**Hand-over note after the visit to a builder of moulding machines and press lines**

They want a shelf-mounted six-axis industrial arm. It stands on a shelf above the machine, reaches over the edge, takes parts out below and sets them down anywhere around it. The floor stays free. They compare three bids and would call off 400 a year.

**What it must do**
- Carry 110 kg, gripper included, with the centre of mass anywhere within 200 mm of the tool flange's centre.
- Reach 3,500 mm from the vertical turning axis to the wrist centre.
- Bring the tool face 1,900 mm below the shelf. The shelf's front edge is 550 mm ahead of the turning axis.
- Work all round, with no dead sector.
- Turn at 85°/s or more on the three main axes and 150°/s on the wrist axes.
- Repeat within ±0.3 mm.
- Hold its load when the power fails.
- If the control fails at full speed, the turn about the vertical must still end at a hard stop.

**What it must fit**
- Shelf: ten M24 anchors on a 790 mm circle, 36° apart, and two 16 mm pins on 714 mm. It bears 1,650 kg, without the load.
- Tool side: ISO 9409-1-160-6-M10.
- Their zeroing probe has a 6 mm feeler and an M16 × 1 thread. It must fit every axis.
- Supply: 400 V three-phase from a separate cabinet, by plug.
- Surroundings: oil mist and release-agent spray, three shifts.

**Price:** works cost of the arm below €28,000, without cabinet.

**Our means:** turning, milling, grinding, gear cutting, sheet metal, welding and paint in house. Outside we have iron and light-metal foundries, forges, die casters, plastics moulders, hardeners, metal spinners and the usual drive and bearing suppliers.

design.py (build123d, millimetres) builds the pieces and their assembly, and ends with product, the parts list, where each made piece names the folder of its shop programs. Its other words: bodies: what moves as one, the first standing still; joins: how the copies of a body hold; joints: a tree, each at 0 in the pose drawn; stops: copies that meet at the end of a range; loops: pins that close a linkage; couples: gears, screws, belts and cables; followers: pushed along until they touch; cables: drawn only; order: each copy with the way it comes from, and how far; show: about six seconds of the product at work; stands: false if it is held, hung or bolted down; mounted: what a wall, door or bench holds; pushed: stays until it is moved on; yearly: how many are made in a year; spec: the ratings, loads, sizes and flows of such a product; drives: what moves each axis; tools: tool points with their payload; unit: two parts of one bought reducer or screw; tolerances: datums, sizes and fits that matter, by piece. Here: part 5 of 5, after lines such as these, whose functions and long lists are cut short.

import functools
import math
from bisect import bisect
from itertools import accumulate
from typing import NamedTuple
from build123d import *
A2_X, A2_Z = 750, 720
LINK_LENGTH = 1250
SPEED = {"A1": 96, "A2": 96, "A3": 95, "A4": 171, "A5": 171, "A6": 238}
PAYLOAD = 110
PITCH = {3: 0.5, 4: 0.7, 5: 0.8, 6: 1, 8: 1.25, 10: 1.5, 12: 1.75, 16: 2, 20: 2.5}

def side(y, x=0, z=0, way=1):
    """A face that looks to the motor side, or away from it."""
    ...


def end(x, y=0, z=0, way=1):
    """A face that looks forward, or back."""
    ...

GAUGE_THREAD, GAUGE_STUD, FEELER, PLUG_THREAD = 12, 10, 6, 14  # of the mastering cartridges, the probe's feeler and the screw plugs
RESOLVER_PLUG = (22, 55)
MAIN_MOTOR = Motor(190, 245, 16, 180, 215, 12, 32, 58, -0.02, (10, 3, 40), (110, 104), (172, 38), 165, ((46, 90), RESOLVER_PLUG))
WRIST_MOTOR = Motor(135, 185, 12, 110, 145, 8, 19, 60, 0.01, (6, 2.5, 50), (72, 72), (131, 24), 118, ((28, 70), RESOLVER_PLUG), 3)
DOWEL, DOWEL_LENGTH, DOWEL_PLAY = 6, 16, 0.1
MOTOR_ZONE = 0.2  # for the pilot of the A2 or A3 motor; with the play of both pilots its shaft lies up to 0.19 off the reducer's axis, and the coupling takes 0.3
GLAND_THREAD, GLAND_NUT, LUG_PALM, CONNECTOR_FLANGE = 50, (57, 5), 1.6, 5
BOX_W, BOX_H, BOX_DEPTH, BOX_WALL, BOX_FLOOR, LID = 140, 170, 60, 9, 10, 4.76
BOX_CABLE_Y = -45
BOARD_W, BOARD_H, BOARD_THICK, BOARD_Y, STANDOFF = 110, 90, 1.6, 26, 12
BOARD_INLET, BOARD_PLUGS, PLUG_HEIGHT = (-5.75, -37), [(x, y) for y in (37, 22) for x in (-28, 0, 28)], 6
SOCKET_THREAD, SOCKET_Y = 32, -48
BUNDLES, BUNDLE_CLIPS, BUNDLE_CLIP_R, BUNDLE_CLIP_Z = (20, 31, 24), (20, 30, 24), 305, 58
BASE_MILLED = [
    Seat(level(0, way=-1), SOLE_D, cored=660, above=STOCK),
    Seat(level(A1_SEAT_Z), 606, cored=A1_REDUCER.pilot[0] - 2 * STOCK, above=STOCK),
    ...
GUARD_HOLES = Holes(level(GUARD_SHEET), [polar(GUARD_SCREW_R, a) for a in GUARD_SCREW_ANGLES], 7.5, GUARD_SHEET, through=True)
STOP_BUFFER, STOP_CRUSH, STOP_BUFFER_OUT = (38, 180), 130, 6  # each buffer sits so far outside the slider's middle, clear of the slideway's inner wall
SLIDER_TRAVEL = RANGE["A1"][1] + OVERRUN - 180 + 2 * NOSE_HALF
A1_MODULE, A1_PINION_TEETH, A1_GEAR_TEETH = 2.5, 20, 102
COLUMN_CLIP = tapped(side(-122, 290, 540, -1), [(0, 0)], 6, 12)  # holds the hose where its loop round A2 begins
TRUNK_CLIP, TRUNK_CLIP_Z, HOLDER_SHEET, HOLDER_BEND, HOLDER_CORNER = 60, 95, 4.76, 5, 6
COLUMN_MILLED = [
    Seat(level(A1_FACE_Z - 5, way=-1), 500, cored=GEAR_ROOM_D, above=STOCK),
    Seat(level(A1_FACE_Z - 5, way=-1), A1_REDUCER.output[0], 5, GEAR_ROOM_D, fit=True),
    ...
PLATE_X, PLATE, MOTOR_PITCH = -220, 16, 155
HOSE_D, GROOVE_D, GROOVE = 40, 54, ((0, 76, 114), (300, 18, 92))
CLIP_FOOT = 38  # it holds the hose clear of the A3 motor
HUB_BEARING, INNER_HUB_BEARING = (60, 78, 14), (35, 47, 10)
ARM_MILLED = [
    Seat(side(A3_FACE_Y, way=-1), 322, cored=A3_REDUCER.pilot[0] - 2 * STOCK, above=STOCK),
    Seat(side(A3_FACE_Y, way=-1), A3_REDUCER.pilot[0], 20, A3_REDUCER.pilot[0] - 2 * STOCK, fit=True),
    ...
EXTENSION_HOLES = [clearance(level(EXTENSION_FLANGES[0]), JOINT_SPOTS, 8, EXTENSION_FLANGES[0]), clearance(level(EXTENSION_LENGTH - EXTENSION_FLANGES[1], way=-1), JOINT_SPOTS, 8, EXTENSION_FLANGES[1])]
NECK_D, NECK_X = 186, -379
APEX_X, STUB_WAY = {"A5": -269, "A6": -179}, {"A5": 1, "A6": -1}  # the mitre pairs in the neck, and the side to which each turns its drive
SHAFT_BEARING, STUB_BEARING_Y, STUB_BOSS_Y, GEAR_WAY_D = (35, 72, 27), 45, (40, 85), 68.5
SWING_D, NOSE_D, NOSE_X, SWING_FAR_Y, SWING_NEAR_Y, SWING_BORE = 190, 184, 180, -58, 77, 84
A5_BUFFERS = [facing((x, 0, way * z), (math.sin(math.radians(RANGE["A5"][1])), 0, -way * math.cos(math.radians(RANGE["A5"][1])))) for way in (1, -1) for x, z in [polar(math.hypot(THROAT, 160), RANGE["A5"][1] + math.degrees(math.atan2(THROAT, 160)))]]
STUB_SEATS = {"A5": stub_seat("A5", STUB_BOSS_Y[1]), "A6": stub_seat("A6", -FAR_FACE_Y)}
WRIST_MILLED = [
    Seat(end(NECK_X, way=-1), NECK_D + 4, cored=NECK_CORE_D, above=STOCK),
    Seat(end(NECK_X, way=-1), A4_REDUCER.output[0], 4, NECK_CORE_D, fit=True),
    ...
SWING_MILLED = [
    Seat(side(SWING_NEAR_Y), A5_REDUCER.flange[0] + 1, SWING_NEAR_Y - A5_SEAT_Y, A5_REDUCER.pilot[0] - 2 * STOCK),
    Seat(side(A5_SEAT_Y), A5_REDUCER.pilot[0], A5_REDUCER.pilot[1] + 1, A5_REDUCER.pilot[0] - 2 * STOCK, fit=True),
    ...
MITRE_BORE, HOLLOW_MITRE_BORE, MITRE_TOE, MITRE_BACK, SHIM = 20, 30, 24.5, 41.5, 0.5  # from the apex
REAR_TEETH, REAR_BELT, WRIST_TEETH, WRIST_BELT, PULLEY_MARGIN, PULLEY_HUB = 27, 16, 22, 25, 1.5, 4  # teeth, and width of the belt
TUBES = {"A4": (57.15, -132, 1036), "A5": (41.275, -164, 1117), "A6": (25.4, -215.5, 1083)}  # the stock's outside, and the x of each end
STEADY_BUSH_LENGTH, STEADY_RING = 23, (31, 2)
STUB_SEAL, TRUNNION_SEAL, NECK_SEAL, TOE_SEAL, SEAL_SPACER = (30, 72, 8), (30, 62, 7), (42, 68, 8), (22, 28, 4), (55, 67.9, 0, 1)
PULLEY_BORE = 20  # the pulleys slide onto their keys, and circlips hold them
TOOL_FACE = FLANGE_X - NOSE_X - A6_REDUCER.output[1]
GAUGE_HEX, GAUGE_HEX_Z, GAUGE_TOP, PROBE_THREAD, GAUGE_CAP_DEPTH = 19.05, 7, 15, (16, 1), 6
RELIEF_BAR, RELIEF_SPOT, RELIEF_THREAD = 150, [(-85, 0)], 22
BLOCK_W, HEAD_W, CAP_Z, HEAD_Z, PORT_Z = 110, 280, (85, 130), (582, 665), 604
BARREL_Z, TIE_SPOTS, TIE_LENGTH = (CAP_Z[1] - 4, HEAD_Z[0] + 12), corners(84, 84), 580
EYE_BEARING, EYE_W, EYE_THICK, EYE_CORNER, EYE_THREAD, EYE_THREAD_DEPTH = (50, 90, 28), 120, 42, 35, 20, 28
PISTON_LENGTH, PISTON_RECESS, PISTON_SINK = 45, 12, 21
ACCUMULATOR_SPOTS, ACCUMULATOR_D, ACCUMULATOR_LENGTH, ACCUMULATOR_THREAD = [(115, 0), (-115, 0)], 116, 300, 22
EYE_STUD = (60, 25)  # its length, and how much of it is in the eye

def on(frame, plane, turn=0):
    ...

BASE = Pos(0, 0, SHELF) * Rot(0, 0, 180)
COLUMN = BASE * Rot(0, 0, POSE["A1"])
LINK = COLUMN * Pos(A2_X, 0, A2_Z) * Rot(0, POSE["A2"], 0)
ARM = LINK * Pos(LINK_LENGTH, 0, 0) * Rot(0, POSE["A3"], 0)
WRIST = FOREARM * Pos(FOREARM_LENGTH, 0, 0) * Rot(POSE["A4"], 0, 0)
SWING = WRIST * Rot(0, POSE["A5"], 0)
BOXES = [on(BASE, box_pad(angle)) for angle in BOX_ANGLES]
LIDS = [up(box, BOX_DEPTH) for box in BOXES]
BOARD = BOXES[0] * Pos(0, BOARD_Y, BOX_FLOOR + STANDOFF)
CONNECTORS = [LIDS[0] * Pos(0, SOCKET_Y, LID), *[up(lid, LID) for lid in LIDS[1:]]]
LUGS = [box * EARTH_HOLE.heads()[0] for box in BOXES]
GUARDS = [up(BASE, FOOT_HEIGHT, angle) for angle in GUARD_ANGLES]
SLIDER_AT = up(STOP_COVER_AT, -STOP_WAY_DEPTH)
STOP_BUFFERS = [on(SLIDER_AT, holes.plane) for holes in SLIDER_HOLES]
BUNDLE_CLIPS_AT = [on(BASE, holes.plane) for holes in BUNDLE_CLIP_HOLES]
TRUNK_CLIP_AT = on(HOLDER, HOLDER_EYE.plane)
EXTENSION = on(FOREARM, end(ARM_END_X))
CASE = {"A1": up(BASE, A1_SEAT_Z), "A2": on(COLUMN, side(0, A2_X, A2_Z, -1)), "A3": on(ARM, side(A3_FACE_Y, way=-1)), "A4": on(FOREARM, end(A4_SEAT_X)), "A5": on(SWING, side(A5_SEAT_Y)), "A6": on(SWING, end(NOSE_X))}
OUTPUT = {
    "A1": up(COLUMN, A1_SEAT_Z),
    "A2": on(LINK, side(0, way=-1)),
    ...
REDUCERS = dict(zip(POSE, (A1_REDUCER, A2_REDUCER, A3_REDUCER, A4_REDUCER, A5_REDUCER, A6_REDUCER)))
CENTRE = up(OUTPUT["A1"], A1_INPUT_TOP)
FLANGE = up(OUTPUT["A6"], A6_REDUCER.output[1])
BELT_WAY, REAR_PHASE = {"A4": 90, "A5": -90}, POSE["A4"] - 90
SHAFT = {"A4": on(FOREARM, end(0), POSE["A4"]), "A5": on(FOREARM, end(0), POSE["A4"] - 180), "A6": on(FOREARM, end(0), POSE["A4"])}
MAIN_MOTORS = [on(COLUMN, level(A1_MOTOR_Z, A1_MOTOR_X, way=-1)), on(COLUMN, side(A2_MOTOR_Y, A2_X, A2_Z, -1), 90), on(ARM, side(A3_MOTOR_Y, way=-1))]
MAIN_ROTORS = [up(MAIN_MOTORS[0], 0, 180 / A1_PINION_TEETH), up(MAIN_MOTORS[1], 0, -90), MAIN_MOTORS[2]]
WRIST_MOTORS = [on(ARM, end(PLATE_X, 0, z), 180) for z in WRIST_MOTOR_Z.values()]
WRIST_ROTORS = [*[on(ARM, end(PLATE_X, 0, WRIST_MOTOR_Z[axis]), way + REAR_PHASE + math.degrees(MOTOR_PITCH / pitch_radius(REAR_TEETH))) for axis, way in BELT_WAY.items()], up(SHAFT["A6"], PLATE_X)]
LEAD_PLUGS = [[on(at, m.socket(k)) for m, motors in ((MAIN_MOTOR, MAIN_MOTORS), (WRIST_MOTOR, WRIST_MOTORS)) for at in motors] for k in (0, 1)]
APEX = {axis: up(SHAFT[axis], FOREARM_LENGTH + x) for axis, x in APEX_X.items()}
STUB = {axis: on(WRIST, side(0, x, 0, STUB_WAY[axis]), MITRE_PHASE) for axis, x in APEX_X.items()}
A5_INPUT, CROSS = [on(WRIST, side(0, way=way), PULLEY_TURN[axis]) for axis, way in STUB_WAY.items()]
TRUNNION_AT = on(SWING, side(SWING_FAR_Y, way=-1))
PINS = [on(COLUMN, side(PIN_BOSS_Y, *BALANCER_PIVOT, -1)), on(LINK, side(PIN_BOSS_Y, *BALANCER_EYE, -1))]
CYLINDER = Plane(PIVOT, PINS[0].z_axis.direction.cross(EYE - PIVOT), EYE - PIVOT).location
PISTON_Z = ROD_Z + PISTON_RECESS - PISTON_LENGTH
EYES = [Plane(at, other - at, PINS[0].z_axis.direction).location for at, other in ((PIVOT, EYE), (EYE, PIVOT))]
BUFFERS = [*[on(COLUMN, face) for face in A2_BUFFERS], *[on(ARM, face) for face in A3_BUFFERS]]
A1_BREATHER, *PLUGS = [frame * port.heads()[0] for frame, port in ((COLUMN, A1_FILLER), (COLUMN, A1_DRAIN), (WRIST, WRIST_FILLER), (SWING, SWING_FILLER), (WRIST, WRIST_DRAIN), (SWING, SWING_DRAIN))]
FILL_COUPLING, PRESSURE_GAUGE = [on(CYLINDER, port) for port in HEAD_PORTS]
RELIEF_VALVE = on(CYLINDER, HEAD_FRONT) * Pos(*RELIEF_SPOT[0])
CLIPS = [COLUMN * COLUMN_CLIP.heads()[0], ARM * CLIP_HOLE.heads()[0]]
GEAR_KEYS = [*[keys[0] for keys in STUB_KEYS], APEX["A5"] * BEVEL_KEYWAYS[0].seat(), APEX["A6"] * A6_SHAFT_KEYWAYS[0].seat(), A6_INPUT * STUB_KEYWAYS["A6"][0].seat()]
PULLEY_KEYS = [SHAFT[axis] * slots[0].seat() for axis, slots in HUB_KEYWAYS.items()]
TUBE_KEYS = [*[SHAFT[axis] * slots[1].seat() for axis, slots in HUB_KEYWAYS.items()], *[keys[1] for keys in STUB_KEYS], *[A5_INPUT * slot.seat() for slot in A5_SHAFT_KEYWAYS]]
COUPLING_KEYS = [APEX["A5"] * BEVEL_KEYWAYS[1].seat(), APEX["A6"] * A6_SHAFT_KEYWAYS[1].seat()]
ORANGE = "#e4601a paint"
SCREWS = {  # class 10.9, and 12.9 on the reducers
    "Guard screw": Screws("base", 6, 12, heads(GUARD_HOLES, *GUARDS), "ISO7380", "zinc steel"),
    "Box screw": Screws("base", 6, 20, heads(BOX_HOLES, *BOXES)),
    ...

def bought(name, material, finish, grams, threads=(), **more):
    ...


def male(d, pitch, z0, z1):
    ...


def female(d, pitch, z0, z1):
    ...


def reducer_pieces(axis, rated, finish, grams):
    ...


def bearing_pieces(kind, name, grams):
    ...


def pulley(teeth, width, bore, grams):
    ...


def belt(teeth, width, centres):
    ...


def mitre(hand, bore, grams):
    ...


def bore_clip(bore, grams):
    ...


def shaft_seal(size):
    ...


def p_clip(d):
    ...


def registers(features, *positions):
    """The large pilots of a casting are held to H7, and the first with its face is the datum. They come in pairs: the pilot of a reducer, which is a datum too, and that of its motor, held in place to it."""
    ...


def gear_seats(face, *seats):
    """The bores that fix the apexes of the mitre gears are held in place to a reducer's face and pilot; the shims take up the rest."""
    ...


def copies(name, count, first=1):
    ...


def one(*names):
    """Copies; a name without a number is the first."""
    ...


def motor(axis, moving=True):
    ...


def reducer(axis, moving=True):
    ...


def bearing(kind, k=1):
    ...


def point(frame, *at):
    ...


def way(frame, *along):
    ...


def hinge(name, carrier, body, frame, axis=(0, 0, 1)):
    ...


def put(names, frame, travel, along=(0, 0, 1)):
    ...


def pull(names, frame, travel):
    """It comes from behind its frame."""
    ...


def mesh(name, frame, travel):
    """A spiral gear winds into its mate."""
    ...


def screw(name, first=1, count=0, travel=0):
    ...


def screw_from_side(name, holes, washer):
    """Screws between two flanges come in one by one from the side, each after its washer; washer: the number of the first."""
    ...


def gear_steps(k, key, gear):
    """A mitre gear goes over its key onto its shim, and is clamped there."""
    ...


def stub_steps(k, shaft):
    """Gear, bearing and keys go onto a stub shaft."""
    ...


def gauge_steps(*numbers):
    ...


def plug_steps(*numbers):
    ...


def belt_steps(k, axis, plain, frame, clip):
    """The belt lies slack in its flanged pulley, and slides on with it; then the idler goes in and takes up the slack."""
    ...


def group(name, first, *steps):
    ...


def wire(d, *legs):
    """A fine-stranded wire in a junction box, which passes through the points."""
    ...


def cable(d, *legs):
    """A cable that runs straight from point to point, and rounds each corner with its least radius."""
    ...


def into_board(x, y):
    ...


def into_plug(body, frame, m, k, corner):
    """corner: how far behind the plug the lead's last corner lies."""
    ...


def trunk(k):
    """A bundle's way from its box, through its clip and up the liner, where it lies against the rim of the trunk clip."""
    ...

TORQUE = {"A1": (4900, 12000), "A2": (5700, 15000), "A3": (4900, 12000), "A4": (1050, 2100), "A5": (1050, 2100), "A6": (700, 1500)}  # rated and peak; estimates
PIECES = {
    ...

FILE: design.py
    **reducer_pieces("A3", TORQUE["A3"][0], ORANGE, (15500, 25000, 2600, 430, 20)),
    **reducer_pieces("A4", TORQUE["A4"][0], ORANGE, (6100, 6600, 1000, 260, 13)),
    **reducer_pieces("A5", TORQUE["A5"][0], ORANGE, (4100, 8430, 520, 200, 11)),
    **reducer_pieces("A6", TORQUE["A6"][0], ORANGE, (1700, 6800, 1500, 160, 7)),
    **bearing_pieces("A4 hub", "sealed ball bearing 63812-2RS, 60 x 78 x 14", 140),
    **bearing_pieces("A5 hub", "sealed ball bearing 63807-2RS, 35 x 47 x 10", 42),
    **bearing_pieces("Shaft", "double-row angular contact ball bearing 3207-2RS, 35 x 72 x 27", 440),
    **bearing_pieces("Fork", "sealed ball bearing 61824-2RS, 120 x 150 x 16", 620),
    **bearing_pieces("Tail", "sealed ball bearing 61704-2RS, 20 x 27 x 4", 6),
    **bearing_pieces("Neck", "ball bearing 61909, 45 x 68 x 12", 130),
    **bearing_pieces("Steady", "sealed ball bearing 61705-2RS, 25 x 32 x 4", 7),
    **bearing_pieces("Eye", "sealed spherical roller bearing BS2-2210-2RS, 50 x 90 x 28, 107 kN dynamic", 700),
    **bearing_pieces("Toe", "BEARING 6004", 0),
    "Mitre gear": mitre("left", MITRE_BORE, 250),
    "Right mitre gear": mitre("right", MITRE_BORE, 250),
    "Hollow mitre gear": mitre("right", HOLLOW_MITRE_BORE, 200),
    "Gear shim": bought("pack of DIN 988 shims 20 x 28, made up to about 0.5 at assembly", "steel", "bright steel", 1.2),
    "Hollow gear shim": bought("pack of DIN 988 shims 30 x 42, made up to about 0.5 at assembly", "steel", "bright steel", 2.7),
    "End washer": bought("countersunk end washer GN 184, 28 x 3.5, for M5", "steel", "blackened steel", 16),
    "Seal spacer": bought("shim ring DIN 988 55 x 68 x 1", "steel", "bright steel", 10),
    **{name: shaft_seal(size) for name, size in (("Neck seal", NECK_SEAL), ("Toe seal", TOE_SEAL), ("Stub seal", STUB_SEAL), ("Cross shaft seal", TRUNNION_SEAL))},
    "Motor pulley": pulley(REAR_TEETH, REAR_BELT, WRIST_MOTOR.shaft, 720),
    "A4 hub pulley": pulley(REAR_TEETH, REAR_BELT, HUB_BEARING[0], 380),
    "A5 hub pulley": pulley(REAR_TEETH, REAR_BELT, INNER_HUB_BEARING[0], 640),
    "Stub pulley": pulley(WRIST_TEETH, WRIST_BELT, PULLEY_BORE, 670),
    **{name: pulley(WRIST_TEETH, WRIST_BELT, PULLEY_BORE, 650) for name in ("Cross pulley", "A5 input pulley")},
    "Belt idler": bought("eccentric belt idler 52 x 26, throw 7, with sealed bearing, for M8", "steel", "zinc steel", 380),
    "Rear belt": belt(REAR_TEETH, REAR_BELT, MOTOR_PITCH),
    **{f"{axis} belt": belt(WRIST_TEETH, WRIST_BELT, -x) for axis, x in APEX_X.items()},
    **{name: bought("low parallel key DIN6885-3 A 6 x 4 x 16, steel C45", "steel C45", "bright steel", 2.8) for name in ("Gear key", "Pulley key")},
    "Tube key": bought("low parallel key DIN6885-3 A 6 x 4 x 25, steel C45", "steel C45", "bright steel", 4.5),
    "Coupling key": bought("parallel key DIN6885 A 6 x 6 x 25, steel C45", "steel C45", "bright steel", 6.7),
    "Shaft circlip": bought("shaft circlip DIN 471 35 x 1.5, groove 33 x 1.6", "spring steel", "blackened spring steel", 4.1, flexible=True),
    "Stub circlip": bore_clip(SHAFT_BEARING[1], 18),
    "Hub circlip": bore_clip(HUB_BEARING[1], 20),
    "Eye circlip": bore_clip(EYE_BEARING[1], 31),
    "Pulley circlip": bought("shaft circlip DIN 471 20 x 1.2, groove 19 x 1.3", "spring steel", "blackened spring steel", 1.3, flexible=True),
    "Cover dowel": {"bought": "ISO2338 5x16"},
    "Dowel": {"bought": f"ISO2338 {DOWEL}x{DOWEL_LENGTH}"},
    **{name: bought("washer ISO 7092 M8, 8.4 x 15 x 1.6, 300 HV", "steel", finish, 1.5) for name, finish in (("Flange washer", ORANGE), ("A4 case washer", "zinc steel"))},
    "Wrist motor washer": {"bought": "ISO7089 M8", "finish": "blackened steel"},
    "Lid seal": bought("O-ring 170 x 2, NBR", "rubber NBR", "black rubber", 2.1),
    "Guard tube seal": bought("rotary shaft seal 95 x 110 x 9, NBR", "rubber NBR", "black rubber", 35),
    "Spigot seal": {"bought": "ORING 45x3"},
    "Trunnion seal": {"bought": "ORING 79x3"},
    "Barrel seal": {"bought": "ORING 89x3"},
    "Steady ring": {"bought": "ORING {}x{}".format(*STEADY_RING)},
    "Arm cap": bought("sealing end cap 85 x 10, NBR on steel", "rubber NBR", "grey rubber", 50),
    "Hub cap": bought("sealing end cap 70 x 7, NBR on steel", "rubber NBR", "black rubber", 30),
    "Buffer": bought("polyurethane stop buffer 40 x 30, 95 Shore A, one stud M8 x 16", "polyurethane rubber", "black rubber", 60, male(8, PITCH[8], 0, -16)),
    "Wrist buffer": bought("rubber stop buffer 25 x 10, one stud M6 x 8", "rubber NR", "black rubber", 14, male(6, PITCH[6], 0, -8)),
    "Stop buffer": bought(f"crash buffer {STOP_BUFFER[0]} x {STOP_BUFFER[1]}, folding steel tube, 100 kN over {STOP_CRUSH} mm, 13 kJ, for one use, stud M10 x 12", "steel", "zinc steel", 500, male(10, PITCH[10], 0, -12)),
    "Screw plug": bought("screw plug M14x1.5 with captive seal, 400 bar, hexagon socket 6", "steel", "zinc steel", 20, male(PLUG_THREAD, 1.5, 0, -12)),
    "Gear breather": bought("gearbox vent valve M14x1.5 with captive seal, opens at 0.2 bar", "brass", "brass", 30, male(PLUG_THREAD, 1.5, 0, -10)),
    "Gauge cap": bought("screw cap M16x1 with seal, IP67", "PA6", "black plastic", 2, female(*PROBE_THREAD, 0, -GAUGE_CAP_DEPTH)),
    "Power plug": bought("keyed circular motor plug size 1.5, 630 V 70 A, with screw coupling and grip for a 14 mm cable, three phases, earth and brake, IP67", "zinc", "nickel", 220, male(MAIN_MOTOR.plugs[0][0] - 6, 1.5, 0, -8)),
    "Wrist power plug": bought("keyed circular motor plug size 1, 630 V 30 A, with screw coupling and grip for an 11 mm cable, three phases, earth and brake, IP67", "zinc", "nickel", 80, male(WRIST_MOTOR.plugs[0][0] - 6, 1.5, 0, -8)),
    "Resolver plug": bought("keyed circular signal plug with screw coupling and cable grip, 12 poles, IP67", "zinc", "nickel", 50, male(RESOLVER_PLUG[0] - 6, 1.5, 0, -8)),
    **{name: bought("conduit clamp for 40 mm hose, saddle with latching strap", "aluminium", "aluminium", grams) for name, grams in (("Hose clip", 25), ("Hose strap", 15))},
    **{f"{name} clip": p_clip(d) for name, d in zip(("Data bundle", "Motor bundle", "Wrist bundle", "Trunk"), (*BUNDLE_CLIPS, TRUNK_CLIP))},
    "Trunk clip nut": {"bought": "ISO7040 M6"},
    "Standoff": bought("brass board spacer M3 x 12 with stud", "brass", "brass", 2.7, male(3, PITCH[3], 0, -6) + female(3, PITCH[3], STANDOFF, STANDOFF / 2)),
    "Data connector": bought("keyed circular panel connector M32, multi-pole, with flange seal", "zinc", "nickel", 190, male(SOCKET_THREAD, 1.5, 0, -14)),
    "Motor connector": bought("heavy-duty bulkhead connector size 24 B, keyed, with five two-pole modules 1000 V 70 A, a module for the brakes and an earth contact, with flange seal", "aluminium", "grey paint", 480),
    "Wrist motor connector": bought("heavy-duty bulkhead connector size 24 B, keyed, with three three-pole modules 690 V 40 A, a module for the brakes and an earth contact, with flange seal", "aluminium", "grey paint", 380),
    "Motor connector nut": {"bought": "ISO4032 M4"},
    "Cable gland": bought("brass cable gland M50 x 1.5 with long thread 15, O-ring and multi-hole insert, leads to 35 mm together, IP68", "brass", "nickel", 340, male(GLAND_THREAD, 1.5, 0, -15)),
    "Gland nut": bought("lock nut M50x1.5, 57 across flats, nickel-plated brass", "brass", "nickel", 36, female(GLAND_THREAD, 1.5, 0, GLAND_NUT[1])),
    "Earth lug": bought("crimp ring terminal 6 mm2, M6, for the earth wire", "copper, tinned", "tin", 2),
    "Data connector nut": bought("lock nut M32x1.5, 38 across flats, nickel-plated brass", "brass", "nickel", 22, female(SOCKET_THREAD, 1.5, 0, 6)),
    "Eye stud, thread lock": bought(f"stud DIN 976 M{EYE_THREAD} x {EYE_STUD[0]}, class 10.9", "steel", "blackened steel", 125, male(EYE_THREAD, PITCH[EYE_THREAD], 0, -EYE_STUD[0])),
    "Fill coupling": bought("hydraulic test coupling with check valve and screw cap, 630 bar, M14x1.5 with captive seal", "steel", "zinc steel", 80, male(PLUG_THREAD, 1.5, 0, -12)),
    "Relief valve": bought(f"direct-acting safety valve, set and sealed at {RELIEF_BAR} bar, 80 l/min, blows off through a hood, M22x1.5 with captive seal", "steel", "zinc steel", 240, male(RELIEF_THREAD, 1.5, 0, -14)),
    "Breather": bought("breather with sintered bronze filter, M10x1", "brass", "brass", 12, male(10, 1, 0, -7)),
    "Guide ring": bought("piston guide ring 77 x 80 x 15, split, PTFE with bronze", "PTFE", "brown plastic", 17, flexible=True),
    "Rod seal": bought("hydraulic rod seal 50 x 60 x 7, NBR u-cup, 160 bar", "rubber NBR", "black rubber", 6),
    "Rod wiper": bought("hydraulic rod wiper 50 x 60 x 7, NBR in a steel case, ISO 6195 type B", "rubber NBR", "black rubber", 22),
    "Pressure gauge": bought("pressure gauge 40 mm, 0 to 160 bar, back entry M14x1.5 with captive seal", "stainless steel", "steel", 110, male(PLUG_THREAD, 1.5, 0, -12)),
    "Piston seal": bought("hydraulic piston seal 70 x 80 x 7, NBR u-cup, 160 bar", "rubber NBR", "black rubber", 8),
    "Rod bush": bought("wrapped composite bush 50 x 55 x 25", "mild steel strip with sintered bronze and PTFE lining", "tin-plated steel", 77),
    "Tie rod": {"bought": f"ROD M12x{TIE_LENGTH}"},
    "Tie nut": {"bought": "ISO4032 M12"},
    "Accumulator": bought("bladder accumulator 2 l, 210 bar, nitrogen at 65 bar, M22x1.5 with captive seal", "steel", "black paint", 6500, male(ACCUMULATOR_THREAD, 1.5, 0, -14)),
    **{name: {"bought": f"{s.standard} M{s.d}x{s.length}", "finish": s.finish} for name, s in SCREWS.items()},
}

BODIES = {
    "base": one("Base frame", "Zero post", "Stop housing", "Stop cover") + copies("Base guard", 2) + reducer("A1", False),
    "A1 stop": one("Stop slider") + copies("Stop buffer", 2),
    "column": one("Rotating column", "Guard tube", "Harness liner", "Harness bracket", "Trunk clip", "Trunk clip nut", "A1 reducer output", "Balancer pin", "Eye bearing inner", "Pin washer", "Hose clip", "Hose strap", "Gear breather", "Screw plug") + motor("A1", False) + motor("A2", False) + reducer("A2", False) + [copy for name in ("Buffer", "Gauge cartridge", "Gauge cap", "Power plug", "Resolver plug") for copy in copies(name, 2)],
    "link arm": one("Link arm", "A2 reducer output", "A3 reducer output", "Balancer pin-2", "Eye bearing inner-2", "Pin washer-2", "Gauge cartridge-3", "Gauge cap-3") + copies("Hub cap", 2),
    "arm": one("Arm housing", "Arm cap", "Hose clip-2", "Hose strap-2", "Arm extension", "A4 housing", "A4 hub bearing outer", "Hub circlip", "Power plug-3") + copies("Rear belt", 2) + copies("Buffer", 2, 3) + copies("Dowel", 2) + copies("Flange washer", 32) + copies("A4 case washer", 12) + copies("Wrist motor washer", 12) + copies("Wrist power plug", 3) + copies("Resolver plug", 4, 3) + reducer("A3", False) + reducer("A4", False) + [part for axis in ("A3", "A4", "A5", "A6") for part in motor(axis, False)],
    "wrist": one("Wrist body", "Wrist cover", "Far cover", "A4 reducer output", "A5 reducer output", "A5 belt", "A6 belt", "Screw plug-2", "Screw plug-4", "Fork bearing outer", "Neck bearing outer", "Neck seal", "Seal spacer") + copies("Shaft bearing outer", 3) + copies("Gauge cartridge", 2, 4) + copies("Gauge cap", 2, 4) + [copy for name in ("Stub circlip", "Stub seal", "Wrist buffer", "Belt idler", "Cover dowel") for copy in copies(name, 2)],
    "swing": one("Swing housing", "Swing trunnion", "Trunnion seal", "Cross shaft seal", "Fork bearing inner", "Shaft bearing outer-4", "Gauge cartridge-6", "Gauge cap-6", "Screw plug-3", "Screw plug-5") + reducer("A5", False) + reducer("A6", False),
    "flange": one("Tool flange", "A6 reducer output", "Dowel-3"),
    "A1 input": one("A1 reducer input", "Centre gear", "Guard tube seal"),
    "A1 rotor": one("Main motor rotor-1", "A1 pinion"),
    "A2 rotor": one("Main motor rotor-2", "A2 reducer input"),
    "A3 rotor": one("Main motor rotor-3", "A3 reducer input"),
    "A4 rotor": one("Wrist motor rotor-1", "Motor pulley-1"),
    "A4 shaft": one("A4 hub", "A4 hub pulley", "A4 hub bearing inner", "A5 hub bearing outer", "Pulley key-1", "Tube key-1", "A4 tube", "A4 key sleeve", "A4 reducer input"),
    "A5 rotor": one("Wrist motor rotor-2", "Motor pulley-2"),
    "A5 shaft": one("A5 hub", "A5 hub pulley", "A5 hub bearing inner", "Pulley key-2", "Tube key-2", "A5 tube", "A5 key sleeve", "Inner bush", "Steady bearing outer", "Coupling key-1", "Bevel shaft", "Hollow mitre gear", "Hollow gear shim", "Gear key-4", "Toe sleeve", "Toe seal", "Shaft bearing inner-1", "Shaft circlip-1", "Neck bearing inner", "Toe bearing outer", "Tail bearing outer") + copies("Steady ring", 2),
    "A5 stub": one("A5 stub shaft", "Mitre gear-1", "Gear shim-1", "Gear key-1", "End washer-1", "Shaft bearing inner-2", "Shaft circlip-2", "Tube key-3", "Stub pulley-1", "Pulley circlip-1"),
    "A5 input": one("A5 reducer input", "A5 input shaft", "Tube key-6", "Tube key-7", "A5 input pulley", "Pulley circlip-4"),
    "A6 shaft": one("Wrist motor rotor-3", "A6 tube", "A6 key sleeve", "Steady bearing inner", "Coupling key-2", "A6 input shaft", "Tail bearing inner", "Toe bearing inner", "Gear key-5", "Gear shim-4", "Right mitre gear-1", "End washer-4"),
    "A6 stub": one("A6 stub shaft-1", "Mitre gear-2", "Gear shim-2", "Gear key-2", "End washer-2", "Shaft bearing inner-3", "Shaft circlip-3", "Tube key-4", "Stub pulley-2", "Pulley circlip-2"),
    "cross shaft": one("A6 stub shaft-2", "Mitre gear-3", "Gear shim-3", "Gear key-3", "End washer-3", "Shaft bearing inner-4", "Shaft circlip-4", "Tube key-5", "Cross pulley", "Pulley circlip-3"),
    "A6 input": one("A6 reducer input", "Right mitre gear-2", "Gear shim-5", "Gear key-6", "End washer-5"),
    "balancer": one("Balancer cap", "Breather", "Balancer barrel", "Barrel seal", "Balancer head", "Rod seal", "Rod bush", "Rod wiper", "Balancer eye", "Eye bearing outer", "Eye circlip", "Fill coupling", "Pressure gauge", "Relief valve") + copies("Tie rod", 4) + copies("Tie nut", 4) + copies("Accumulator", 2),
    "balancer rod": one("Balancer piston", "Piston seal", "Guide ring", "Balancer rod", "Spigot seal", "Eye stud, thread lock", "Balancer eye-2", "Eye bearing outer-2", "Eye circlip-2"),
}
for name, s in SCREWS.items():
    for k, copy in enumerate(copies(name, len(s.places))):
        BODIES[s.body if isinstance(s.body, str) else s.body[k]].append(copy)

PRESSED = {
    "Rotating column": ("Guard tube", "Balancer pin"),
    "Guard tube": ("Harness liner",),
    "Link arm": ("Balancer pin-2",),
    "Balancer pin": ("Eye bearing inner",),
    "Balancer pin-2": ("Eye bearing inner-2",),
    "Balancer head": ("Rod bush", "Rod wiper"),
    "A1 reducer input": ("Guard tube seal",),
    "Arm housing": ("Arm cap", "Dowel-1"),
    "Arm extension": ("Dowel-2",),
    "A4 hub": ("A4 hub bearing inner", "Pulley key-1", "Tube key-1"),
    "A5 hub": ("A5 hub bearing inner", "Pulley key-2", "Tube key-2"),
    "A5 tube": copies("Steady ring", 2),
    "Wrist body": ("Shaft bearing outer-1", *copies("Cover dowel", 2), "Fork bearing outer", "Neck seal", *copies("Stub seal", 2)),
    "Bevel shaft": ("Shaft bearing inner-1", "Hollow mitre gear", "Gear key-4", "Toe sleeve", "Coupling key-1"),
    "Toe sleeve": ("Neck bearing inner", "Toe seal"),
    "A6 input shaft": ("Tail bearing inner", "Toe bearing inner", "Right mitre gear-1", "Gear key-5", "Coupling key-2"),
    **{shaft: (f"Mitre gear-{k}", f"Gear key-{k}", f"Shaft bearing inner-{k + 1}", f"Tube key-{k + 2}") for k, shaft in enumerate(("A5 stub shaft", *copies("A6 stub shaft", 2)), 1)},
    "A2 reducer output": ("Hub cap-1",),
    "A3 reducer output": ("Hub cap-2",),
    "A5 input shaft": ("Tube key-6", "Tube key-7"),
    "A6 reducer input": ("Right mitre gear-2", "Gear key-6"),
    "A6 reducer output": ("Dowel-3",),
    "Swing trunnion": ("Shaft bearing outer-4", "Cross shaft seal"),
}
BONDED = {  # with retaining compound; the pulleys and tubes have their keys too, and a thin bearing is pressed by one ring only
    "Motor pulley-1": "Wrist motor rotor-1",
    "Motor pulley-2": "Wrist motor rotor-2",
    "A4 hub pulley": "A4 hub",
    "A5 hub pulley": "A5 hub",
    "A5 input shaft": "A5 reducer input",
    "A4 tube": "A4 hub",
    "A5 tube": "A5 hub",
    **{f"{axis} key sleeve": f"{axis} tube" for axis in TUBES},
    "A5 hub bearing outer": "A4 hub",
    "Steady bearing inner": "A6 tube",
    "Steady bearing outer": "Inner bush",
    "Tail bearing outer": "Bevel shaft",
    "Toe bearing outer": "Toe sleeve",
    "Fork bearing inner": "Swing trunnion",
}
CLIPPED = {
    "Shaft circlip": ("Bevel shaft", "A5 stub shaft", *copies("A6 stub shaft", 2)),
    "Pulley circlip": ("A5 stub shaft", *copies("A6 stub shaft", 2), "A5 input shaft"),
    "Stub circlip": ("Wrist body", "Wrist body"),
    "Hub circlip": ("Arm housing",),
    "Eye circlip": copies("Balancer eye", 2),
    "Guide ring": ("Balancer piston",),
    "Rod seal": ("Balancer head",),
}

BACK, FAR, NEAR = (-1, 0, 0), (0, -1, 0), (0, 1, 0)
ORDER = [
    {"put": ["Base frame-1"]},
    put(["Data bundle clip", "Motor bundle clip", "Wrist bundle clip"], BUNDLE_CLIPS_AT[0], 70),
    screw("Bundle clip screw"),
    put(reducer("A1"), BASE, 200),
    screw("A1 case screw"),
    put("Guard tube seal", BASE, 30),
    put("Centre gear", BASE, 60),
    screw("Centre gear screw, thread lock"),
    put("Stop housing", BASE, 90),
    screw("Stop screw"),
    group("slider", "Stop slider", *[put(f"Stop buffer-{k}", at, 15) for k, at in enumerate(STOP_BUFFERS, 1)]),
    put("@slider", BASE, 50),  # greased
    put("Stop cover", BASE, 40),
    screw("Stop cover screw, thread lock"),
    put("Zero post", BASE, 20),
    *[
        step
        for k, box in enumerate(BOXES, 1)
        for step in (
            group(f"box {k}", f"Junction box-{k}", pull(f"Cable gland-{k}", box, 30), put(f"Gland nut-{k}", box, 60)),
            put(f"@box {k}", box, 80),  # on flange sealant
            screw("Box screw", 4 * k - 3, 4),
            put(f"Earth lug-{k}", box, 60),
            screw("Earth screw", k, 1),
            put(f"Lid seal-{k}", box, 10),
        )
    ],
    put(copies("Standoff", 4), BOARD, 70),
    put("Resolver board", BOARD, 60),
    screw("Board screw"),
    group("data lid", "Data lid", put("Data connector", LIDS[0], 30), pull("Data connector nut", LIDS[0], 30)),
    *[group(f"motor lid {k}", f"Motor lid-{k}", put(name, LIDS[k], 30), screw("Connector screw", 4 * k - 3, 4), pull(copies("Motor connector nut", 4, 4 * k - 3), LIDS[k], 20)) for k, name in enumerate(("Motor connector", "Wrist motor connector"), 1)],
    *[step for k, name in enumerate(("@data lid", "@motor lid 1", "@motor lid 2")) for step in (put(name, LIDS[k], 40), screw("Lid screw", 4 * k + 1, 4))],
    group("column", "Rotating column", pull("Guard tube", COLUMN, 80), put("Balancer pin", PINS[0], 80)),
    put("@column", COLUMN, 260),  # on flange sealant
    screw("A1 output screw", travel=125),
    put("Harness liner", COLUMN, 260),
    group("trunk clip", "Harness bracket", put("Trunk clip", TRUNK_CLIP_AT, 20), screw("Trunk clip screw"), pull("Trunk clip nut", TRUNK_CLIP_AT, 15)),
    put("@trunk clip", COLUMN, 150),
    screw("Bracket screw"),
    group("A1 motor", motor("A1"), put("A1 pinion", MAIN_ROTORS[0], 70), screw("A1 shaft screw, thread lock")),
    put("@A1 motor", COLUMN, 750),
    screw("A1 motor screw"),
    *plug_steps(1),
    put("Gear breather", A1_BREATHER, 20),
    put("Hose clip-1", CLIPS[0], 30),
    screw("Column clip screw"),
    put("Hose strap-1", CLIPS[0], 30),
    put(reducer("A2"), CASE["A2"], 250),
    screw("A2 case screw"),
    pull(motor("A2"), MAIN_MOTORS[1], 380),
    screw("A2 motor screw"),
    screw("A2 shaft screw, thread lock", travel=90),
    put("Hub cap-1", CASE["A2"], 20),
    *[put(f"Buffer-{k + 1}", BUFFERS[k], 20) for k in (0, 1)],
    *gauge_steps(1, 2),
    group("link arm", "Link arm", put("Balancer pin-2", PINS[1], 80), *gauge_steps(3)),
    put("@link arm", LINK, 260, FAR),
    screw("A2 hub screw"),
    group("piston", "Balancer rod", pull("Spigot seal", CYLINDER, 20), pull("Balancer piston", CYLINDER, 30), screw("Piston screw, thread lock"), put("Piston seal", CYLINDER, 30), pull("Guide ring", CYLINDER, 35)),
    *[group(f"eye {k}", f"Balancer eye-{k}", put(bearing("Eye", k), at, 45), put(f"Eye circlip-{k}", at, 15)) for k, at in enumerate(EYES, 1)],
    group("cap", "Balancer cap", pull("Breather", CYLINDER, 15), pull("@eye 1", CYLINDER, 20), screw("Eye screw, thread lock", travel=70)),
    group(
        "balancer",
        "Balancer head",
        pull("Rod seal", CYLINDER, 60),
        put("Rod bush", CYLINDER, 40),
        put("Rod wiper", CYLINDER, 20),
        put("Fill coupling", FILL_COUPLING, 20),
        put("Pressure gauge", PRESSURE_GAUGE, 20),
        put("Relief valve", RELIEF_VALVE, 20),
        pull(copies("Accumulator", 2), CYLINDER, 30),
        pull("@piston", CYLINDER, 650),
        group("barrel", "Balancer barrel", put("Barrel seal", CYLINDER, 20)),
        pull("@barrel", CYLINDER, 500),
        pull("@cap", CYLINDER, 30),
        put(copies("Tie rod", 4), CYLINDER, TIE_LENGTH + 20),
        put(copies("Tie nut", 4), CYLINDER, 30),
        put("Eye stud, thread lock", CYLINDER, 45),
        put("@eye 2", CYLINDER, 35),
    ),
    put("@balancer", PINS[0], 80),
    put(copies("Pin washer", 2), PINS[0], 15),
    screw("Column pin screw, thread lock"),
    screw("Link pin screw, thread lock"),
    group("inner hub", "A5 hub", put("Tube key-2", TUBE_KEYS[1], 15), pull(bearing("A5 hub"), SHAFT["A5"], 45), put("Pulley key-2", PULLEY_KEYS[1], 15), pull("A5 hub pulley", SHAFT["A5"], 35)),
    group("outer hub", "A4 hub", put("Tube key-1", TUBE_KEYS[0], 15), pull(bearing("A4 hub"), SHAFT["A4"], 55), put("Pulley key-1", PULLEY_KEYS[0], 15)),
    *[group(f"{axis} motor", motor(axis), put(f"Motor pulley-{k}", SHAFT[axis], 60)) for k, axis in enumerate(BELT_WAY, 1)],
    group(
        "arm",
        "Arm housing",
        put("@outer hub", ARM, 140, BACK),
        put("Hub circlip", ARM, 80, BACK),
        put("A4 hub pulley", ARM, 80, BACK),
        {"put": ["Rear belt-1"], "in_place": "threaded"},  # each belt is laid round its hub while the other end is free
        put("@inner hub", ARM, 100, BACK),
        {"put": ["Rear belt-2"], "in_place": "threaded"},
        put("@A4 motor", ARM, 90, BACK),  # at the inner end of its seat, with 6 mm of slack; a wedge between the flanges then tensions the belt
        put("@A5 motor", ARM, 90, BACK),
        put(motor("A6"), ARM, 90, BACK),
        put(copies("Wrist motor washer", 12), ARM, 220, BACK),
        screw("Wrist motor screw", travel=220),
        put(reducer("A3"), CASE["A3"], 200),
        screw("A3 case screw"),
        pull(motor("A3"), MAIN_MOTORS[2], 160),
        screw("A3 motor screw"),
        screw("A3 shaft screw, thread lock", travel=160),
        put("Hub cap-2", CASE["A3"], 20),
        *[put(f"Buffer-{k + 1}", BUFFERS[k], 20) for k in (2, 3)],
        put("Dowel-1", EXTENSION, 15),
        put("Hose clip-2", CLIPS[1], 70),
        screw("Arm clip screw"),
        put("Hose strap-2", CLIPS[1], 70),
    ),
    put("@arm", ARM, 120, NEAR),
    screw("A3 hub screw"),
    group("steady", "Inner bush", pull(bearing("Steady"), SHAFT["A6"], 12), pull("Steady ring-1", SHAFT["A6"], 15), put("Steady ring-2", SHAFT["A6"], 15)),
    group("A6 tube", "A6 tube", put("@steady", SHAFT["A6"], 650), put("A6 key sleeve", SHAFT["A6"], 45)),
    put("@A6 tube", SHAFT["A6"], 820),
    *[step for axis in ("A5", "A4") for step in (group(f"{axis} tube", f"{axis} tube", put(f"{axis} key sleeve", SHAFT[axis], 45)), put(f"@{axis} tube", SHAFT[axis], 1290))],
    put("Arm cap", ARM, 30, NEAR),
    put("Arm extension", EXTENSION, 570),
    *screw_from_side("Extension screw", EXTENSION_HOLES[0], 1),
    put("Dowel-2", EXTENSION, 15),
    *[group(name, *stub_steps(k, shaft)) for k, (name, shaft) in enumerate((("A5 stub", "A5 stub shaft"), ("A6 stub", "A6 stub shaft-1"), ("cross shaft", "A6 stub shaft-2")), 1)],
    group("A6 input shaft", "A6 input shaft", put(bearing("Toe"), APEX["A6"], 40), *gear_steps(4, 5, "Right mitre gear-1")),
    group("toe sleeve", "Toe sleeve", put("Toe seal", APEX["A5"], 30), put(bearing("Neck"), APEX["A5"], 20)),
    group(
        "bevel shaft",
        "Bevel shaft",
        pull(bearing("Shaft"), APEX["A5"], 75),
        pull("Shaft circlip", APEX["A5"], 45),
        put("Coupling key-1", COUPLING_KEYS[0], 25),
        put("Seal spacer", APEX["A5"], 95),
        put("Neck seal", APEX["A5"], 95),
        put("Hollow gear shim", APEX["A5"], 55),
        put("Gear key-4", GEAR_KEYS[3], 25),
        put("Hollow mitre gear", APEX["A5"], 55),
        put("@toe sleeve", APEX["A5"], 40),
        put("@A6 input shaft", APEX["A5"], 240),
        pull(bearing("Tail"), APEX["A5"], 55),
        put("Coupling key-2", COUPLING_KEYS[1], 35),
    ),
    group("A6 reducer", reducer("A6"), *gear_steps(5, 6, "Right mitre gear-2"), put("Dowel-3", FLANGE, 15)),
    group("A5 input shaft", "A5 input shaft", put(copies("Tube key", 2, 6), TUBE_KEYS[5], 15)),
    group("trunnion", "Swing trunnion", pull("Trunnion seal", TRUNNION_AT, 20), put(bearing("Fork"), TRUNNION_AT, 25), pull("@cross shaft", TRUNNION_AT, 90), put("Cross shaft seal", TRUNNION_AT, 55)),
    group(
        "swing",
        "Swing housing",
        put(reducer("A5"), CASE["A5"], 90),  # with flange sealant on its pilot and face
        screw("A5 case screw"),
        put("@A6 reducer", CASE["A6"], 180),  # with flange sealant on its pilot and face
        screw("A6 case screw"),
        put("Tool flange", FLANGE, 30),
        screw("Flange screw, thread lock"),
        *gauge_steps(6),
        *plug_steps(3, 5),
    ),
    group(
        "wrist",
        "Wrist body",
        put("@bevel shaft", WRIST, 200, BACK),
        *[step for k, (axis, at) in enumerate(STUB.items(), 1) for step in (mesh(f"@{axis} stub", at, 120), put(f"Stub circlip-{k}", at, 85), put(f"Stub seal-{k}", at, 80))],
        *[put(f"Wrist buffer-{k}", on(WRIST, face), 15) for k, face in enumerate(A5_BUFFERS, 1)],  # on thread sealant
        {"put": ["@swing"], "path": [way(WRIST, 0, -4.5, 0), way(WRIST, 220, 0, 0)]},
        screw("A5 output screw, thread lock"),
        put("@A5 input shaft", A5_INPUT, 60),
        mesh("@trunnion", TRUNNION_AT, 90),
        screw("Trunnion screw, thread lock", travel=60),
        *belt_steps(1, "A5", "A5 input pulley", A5_INPUT, 4),
        *belt_steps(2, "A6", "Cross pulley", CROSS, 3),
        put("Far cover", CROSS, 45),  # on flange sealant
        screw("Far cover screw"),
        put(copies("Cover dowel", 2), A5_INPUT, 15),
        put("Wrist cover", A5_INPUT, 40),  # on flange sealant
        screw("Wrist cover screw", travel=35),
        screw("Wrist boss screw", travel=45),
        *plug_steps(2, 4),
        *gauge_steps(4, 5),
        put(reducer("A4"), WRIST, 100, BACK),
        screw("A4 output screw"),
        put("A4 housing", WRIST, 140, BACK),
        put(copies("A4 case washer", 12), WRIST, 70, BACK),
        screw("A4 case screw"),
    ),
    put("@wrist", EXTENSION, 180),
    *screw_from_side("Wrist screw", EXTENSION_HOLES[1], 17),

    *[put([power, f"Resolver plug-{k}"], at, 12) for k, (power, at) in enumerate(zip(copies("Power plug", 3) + copies("Wrist power plug", 3), LEAD_PLUGS[0]), 1) if k != 2],
    # The plugs of A2 go into the recess beside their sockets, and are drawn back onto them.
    *[{"put": [name], "path": [way(at[1], 0, 0, 12), way(at[1], 0, aside, 0), way(at[1], 0, 0, -240)]} for name, at, aside in zip(("Power plug-2", "Resolver plug-2"), LEAD_PLUGS, (-50, 27))],
    # The rear half of the guard goes in from the front, and is slid round behind the junction boxes.
    {**put("Base guard-2", GUARDS[0], 480, (1, 0, 0)), "turn": {"at": point(BASE, 0, 0, 0), "axis": [0, 0, 1], "angle": 180}},
    put("Base guard-1", GUARDS[0], 480, (1, 0, 0)),
    *[{"put": [f"Guard screw-{k}"], "path": [[0, 0, 105], way(at, *(0.15 * v for v in spot), 0)]} for k, (at, spot) in enumerate(zip(SCREWS["Guard screw"].places, GUARD_HOLES.spots * 2), 1)],
]

# Supply, from the cabinet, which stands apart and holds the fuses, the drives, the brake outputs and the two-channel stop circuit that cuts them:
#   400 V three-phase from six servo drives, 24 A rated and 64 A peak (4 mm2) each to A1-A3: first motor cable, 70 A contacts in the second junction box, 70 A plug of each motor
#   the same at 16 A peak (1.5 mm2) each to A4-A6: second motor cable, 40 A contacts in the third junction box, 30 A plug of each motor
#   protective earth: from each motor connector to a screw of its own in the base, and a core to each motor; the data cable's screen has the like screw in the first box
#   24 V DC, 9 A, from the brake outputs: a pair in the motor cables to each of the six brakes, which close without power
#   24 V DC, 0.3 A, and RS-422: data cable, first junction box, resolver board
#   7 V at 8 kHz from the resolver board, and sine, cosine and winding sensor back: data cable to the resolver socket of each motor
# The three bundles (six leads of 6.5, three of 14, three of 11) and the hose are drawn without the leads inside them
CABLE_BEND, MAIN_LEADS, WRIST_LEADS = 3.15, (14, 6.5), (11, 6.5)  # the least radius, in diameters; power and resolver leads
HARNESS = (190, COLUMN_CLIP.plane.origin.Y - CLIP_FOOT, COLUMN_CLIP.plane.origin.Z)  # where the leads of A1 and A2 leave the trunk, and the hose begins
FAN_OUT = (-50, 116, 124)  # where the hose ends on the arm
CABLES = [
    *map(trunk, range(3)),
    *[cable(d, ("column", COLUMN, HARNESS, (60, -200, 440), (-270, -170, 400 + 40 * k)), into_plug("column", MAIN_MOTORS[0], MAIN_MOTOR, k, 50)) for k, d in enumerate(MAIN_LEADS)],
    *[cable(d, ("column", COLUMN, HARNESS, (190, 20, 620), (400, 90 + 25 * k, 620), (A2_X - 150, 90 + 25 * k, A2_Z - 121)), into_plug("column", MAIN_MOTORS[1], MAIN_MOTOR, k, 48 - 14 * k)) for k, d in enumerate(MAIN_LEADS)],
    # The hose crosses A2 and A3 along their axes, so that these joints only twist it, over the loop on either side, and no bend tightens.
    # The loop of A2 passes outside the balancer, and that of A3 comes back over the arm beyond the reach of the link arm's edge.
    cable(
        HOSE_D,
        ("column", COLUMN, HARNESS, (405, *HARNESS[1:]), (505, -170, 355), (605, -315, 410), (555, -535, 580), (A2_X, -570, A2_Z)),
        ("link arm", LINK, (0, -380, 0), (20, -194, -104), (1105, -235, 3), (LINK_LENGTH, -238, 0)),
        ("arm", ARM, (0, -452, 0), (220, -550, 60), (272, -160, 155)),
        ("arm", CLIPS[1], (180, 0, CLIP_FOOT), (-25, 0, CLIP_FOOT)),
        ("arm", ARM, (50, 78, 123), FAN_OUT),
    ),
    *[cable(d, ("arm", ARM, FAN_OUT, (-125, 136 + 14 * k, 122)), into_plug("arm", MAIN_MOTORS[2], MAIN_MOTOR, k, 68 - 34 * k)) for k, d in enumerate(MAIN_LEADS)],
    *[cable(d, ("arm", ARM, FAN_OUT, (-170, 125 + 10 * k, 118)), into_plug("arm", at, WRIST_MOTOR, k, 36)) for at in WRIST_MOTORS for k, d in enumerate(WRIST_LEADS)],
    *[wire(4, ("base", lug, (0, 13, 2.8), (-2, 21, 6), (-8, 20, 19), (-20, 12, 30)), ("base", connector, (8, 0, -24), (8, 0, -14))) for lug, connector in zip(LUGS, CONNECTORS)],
    wire(4, ("base", CONNECTORS[0], (0, 0, -14), (0, 6, -21)), into_board(*BOARD_INLET)),
    *[wire(4, ("base", BOXES[0], (0, BOX_CABLE_Y, BOX_FLOOR + STANDOFF), (0.6 * x, -38, 34), (x + y / 4, 0, 28 + y / 2)), into_board(x, y)) for x, y in BOARD_PLUGS],
]

product = {
    "name": "Shelf-mounted six-axis industrial arm, 110 kg at 3,500 mm",
    "yearly": 400,
    "pieces": PIECES,
    "bodies": BODIES,
    "joins": [
        *[[*one(part, host), "press"] for host, parts in PRESSED.items() for part in parts],
        *[[*one(part, host), "glue"] for part, host in BONDED.items()],
        *[[*one(f"{clip}-{k}", shaft), "snap"] for clip, shafts in CLIPPED.items() for k, shaft in enumerate(shafts, 1)],
    ],
    # The ranges are the controller's. Buffers stand just past those of A2, A3 and A5, and the trailing stop past that of A1.
    "joints": [
        hinge("A1", "base", "column", COLUMN),
        hinge("A2", "column", "link arm", LINK, NEAR),
        hinge("A3", "link arm", "arm", ARM, NEAR),
        hinge("A4", "arm", "wrist", OUTPUT["A4"]),
        hinge("A5", "wrist", "swing", SWING, NEAR),
        hinge("A6", "swing", "flange", FLANGE),
        {**hinge("A1 stop", "base", "A1 stop", SLIDER_AT), "range": [-SLIDER_TRAVEL, SLIDER_TRAVEL]},
        *[
            hinge(body, carrier, body, frame)
            for carrier, shafts in (
                ("column", {"A1 input": CENTRE, "A1 rotor": MAIN_ROTORS[0], "A2 rotor": MAIN_ROTORS[1]}),
                ("arm", {"A3 rotor": MAIN_ROTORS[2], "A4 rotor": WRIST_ROTORS[0], "A5 rotor": WRIST_ROTORS[1], "A4 shaft": SHAFT["A4"]}),
                ("wrist", {"A5 shaft": APEX["A5"], "A6 shaft": APEX["A6"], "A5 stub": STUB["A5"], "A6 stub": STUB["A6"]}),
                ("swing", {"A5 input": A5_INPUT, "cross shaft": CROSS, "A6 input": CASE["A6"]}),
            )
            for body, frame in shafts.items()
        ],
        hinge("balancer", "column", "balancer", CYLINDER, NEAR),
        {"name": "balancer rod", "type": "slide", "on": "balancer", "moves": "balancer rod", "at": point(CYLINDER, 0, 0, HEAD_Z[1]), "axis": way(CYLINDER, 0, 0, 1), "range": [round(BARREL_Z[0] - PISTON_Z, 2), round(BARREL_Z[1] - PISTON_LENGTH - PISTON_Z, 2)]},
    ],
    "loops": [{"between": ["balancer rod", "link arm"], "at": point(EYES[1], 0, 0, 0), "axis": way(LINK, *NEAR)}],
    "followers": [{"joint": "A1 stop", "between": one("Stop slider", "Rotating column"), "pushed": True}],
    "stops": [{"joint": "A1 stop", "at": travel, "between": [f"Stop buffer-{k}", "Stop housing-1"]} for k, travel in enumerate((SLIDER_TRAVEL, -SLIDER_TRAVEL), 1)],
    "couples": [
        *[
            {"follows": follower, "drive": axis, "ratio": sense * REDUCERS[axis].ratio, "between": one(f"{axis} reducer input", f"{axis} reducer output"), "unit": True}
            for axis, follower, sense in zip(REDUCERS, ("A1 input", "A2 rotor", "A3 rotor", "A4 shaft", "A5 input", "A6 input"), (1, -1, -1, 1, 1, 1))
        ],
        {"follows": "A1 rotor", "drive": "A1 input", "ratio": A1_GEAR_TEETH / A1_PINION_TEETH, "between": one("A1 pinion", "Centre gear")},
        {"follows": "A4 rotor", "drive": "A4 shaft", "between": one("Motor pulley-1", "A4 hub pulley"), "belt": "Rear belt-1"},
        {"follows": "A5 stub", "drive": "A5 input", "between": one("Stub pulley-1", "A5 input pulley"), "belt": "A5 belt-1"},
        {"follows": "A5 shaft", "drive": "A5 stub", "ratio": 1, "between": one("Hollow mitre gear", "Mitre gear-1")},
        {"follows": "A5 rotor", "drive": "A5 shaft", "between": one("Motor pulley-2", "A5 hub pulley"), "belt": "Rear belt-2"},
        {"follows": "cross shaft", "drive": "A6 input", "ratio": -1, "between": one("Mitre gear-3", "Right mitre gear-2")},
        {"follows": "A6 stub", "drive": "cross shaft", "between": one("Stub pulley-2", "Cross pulley"), "belt": "A6 belt-1"},
        {"follows": "A6 shaft", "drive": "A6 stub", "ratio": 1, "between": one("Right mitre gear-1", "Mitre gear-2")},
    ],
    "drives": [
        {"joint": axis, "by": [motor(axis)[1], motor(axis)[4]], "rated": rated, "peak": peak, "speed": SPEED[axis], "brake": True, **({"with": "A4"} if axis > "A4" else {})}
        for axis, (rated, peak) in TORQUE.items()
    ],
    "tools": [{"on": "Tool flange-1", "at": point(FLANGE, 0, 0, TOOL_FACE), "payload_kg": PAYLOAD}],
    "cables": CABLES,
    "order": ORDER,
    "show": [
        {"move": {"A2": -75, "A3": 35, "A5": 40}, "seconds": 1.4},
        {"move": {"A1": 100, "A2": -100, "A3": 20, "A4": 90, "A5": -70, "A6": 180}, "seconds": 1.6},
        {"move": {"A1": 100, "A2": -35, "A3": -20, "A4": 0, "A5": 65, "A6": 0}, "seconds": 1.4},
        {"move": {"A1": 0, "A2": 0, "A3": 0, "A5": 0}, "seconds": 1.6},
    ],
    "tolerances": {
        "Base frame": registers(BASE_MILLED),
        "Rotating column": registers(COLUMN_MILLED, 0.15, MOTOR_ZONE),
        "Arm housing": registers(ARM_MILLED, MOTOR_ZONE),
        "Wrist body": gear_seats(end(NECK_X + 4), WRIST_MILLED[2], WRIST_MILLED[4], STUB_SEATS["A5"][0], STUB_SEATS["A6"][0]),
        "Swing housing": gear_seats(side(SWING_FAR_Y), SWING_MILLED[5], SWING_MILLED[8]),
    },
    "stands": False,
    "mounted": ["Base frame-1"],
    "spec": {"grams": 1475000, "loads": [{"in": "Balancer barrel-1", "bar": RELIEF_BAR}], "mates": [["Tool flange-1", "PCD 160"]]},
}
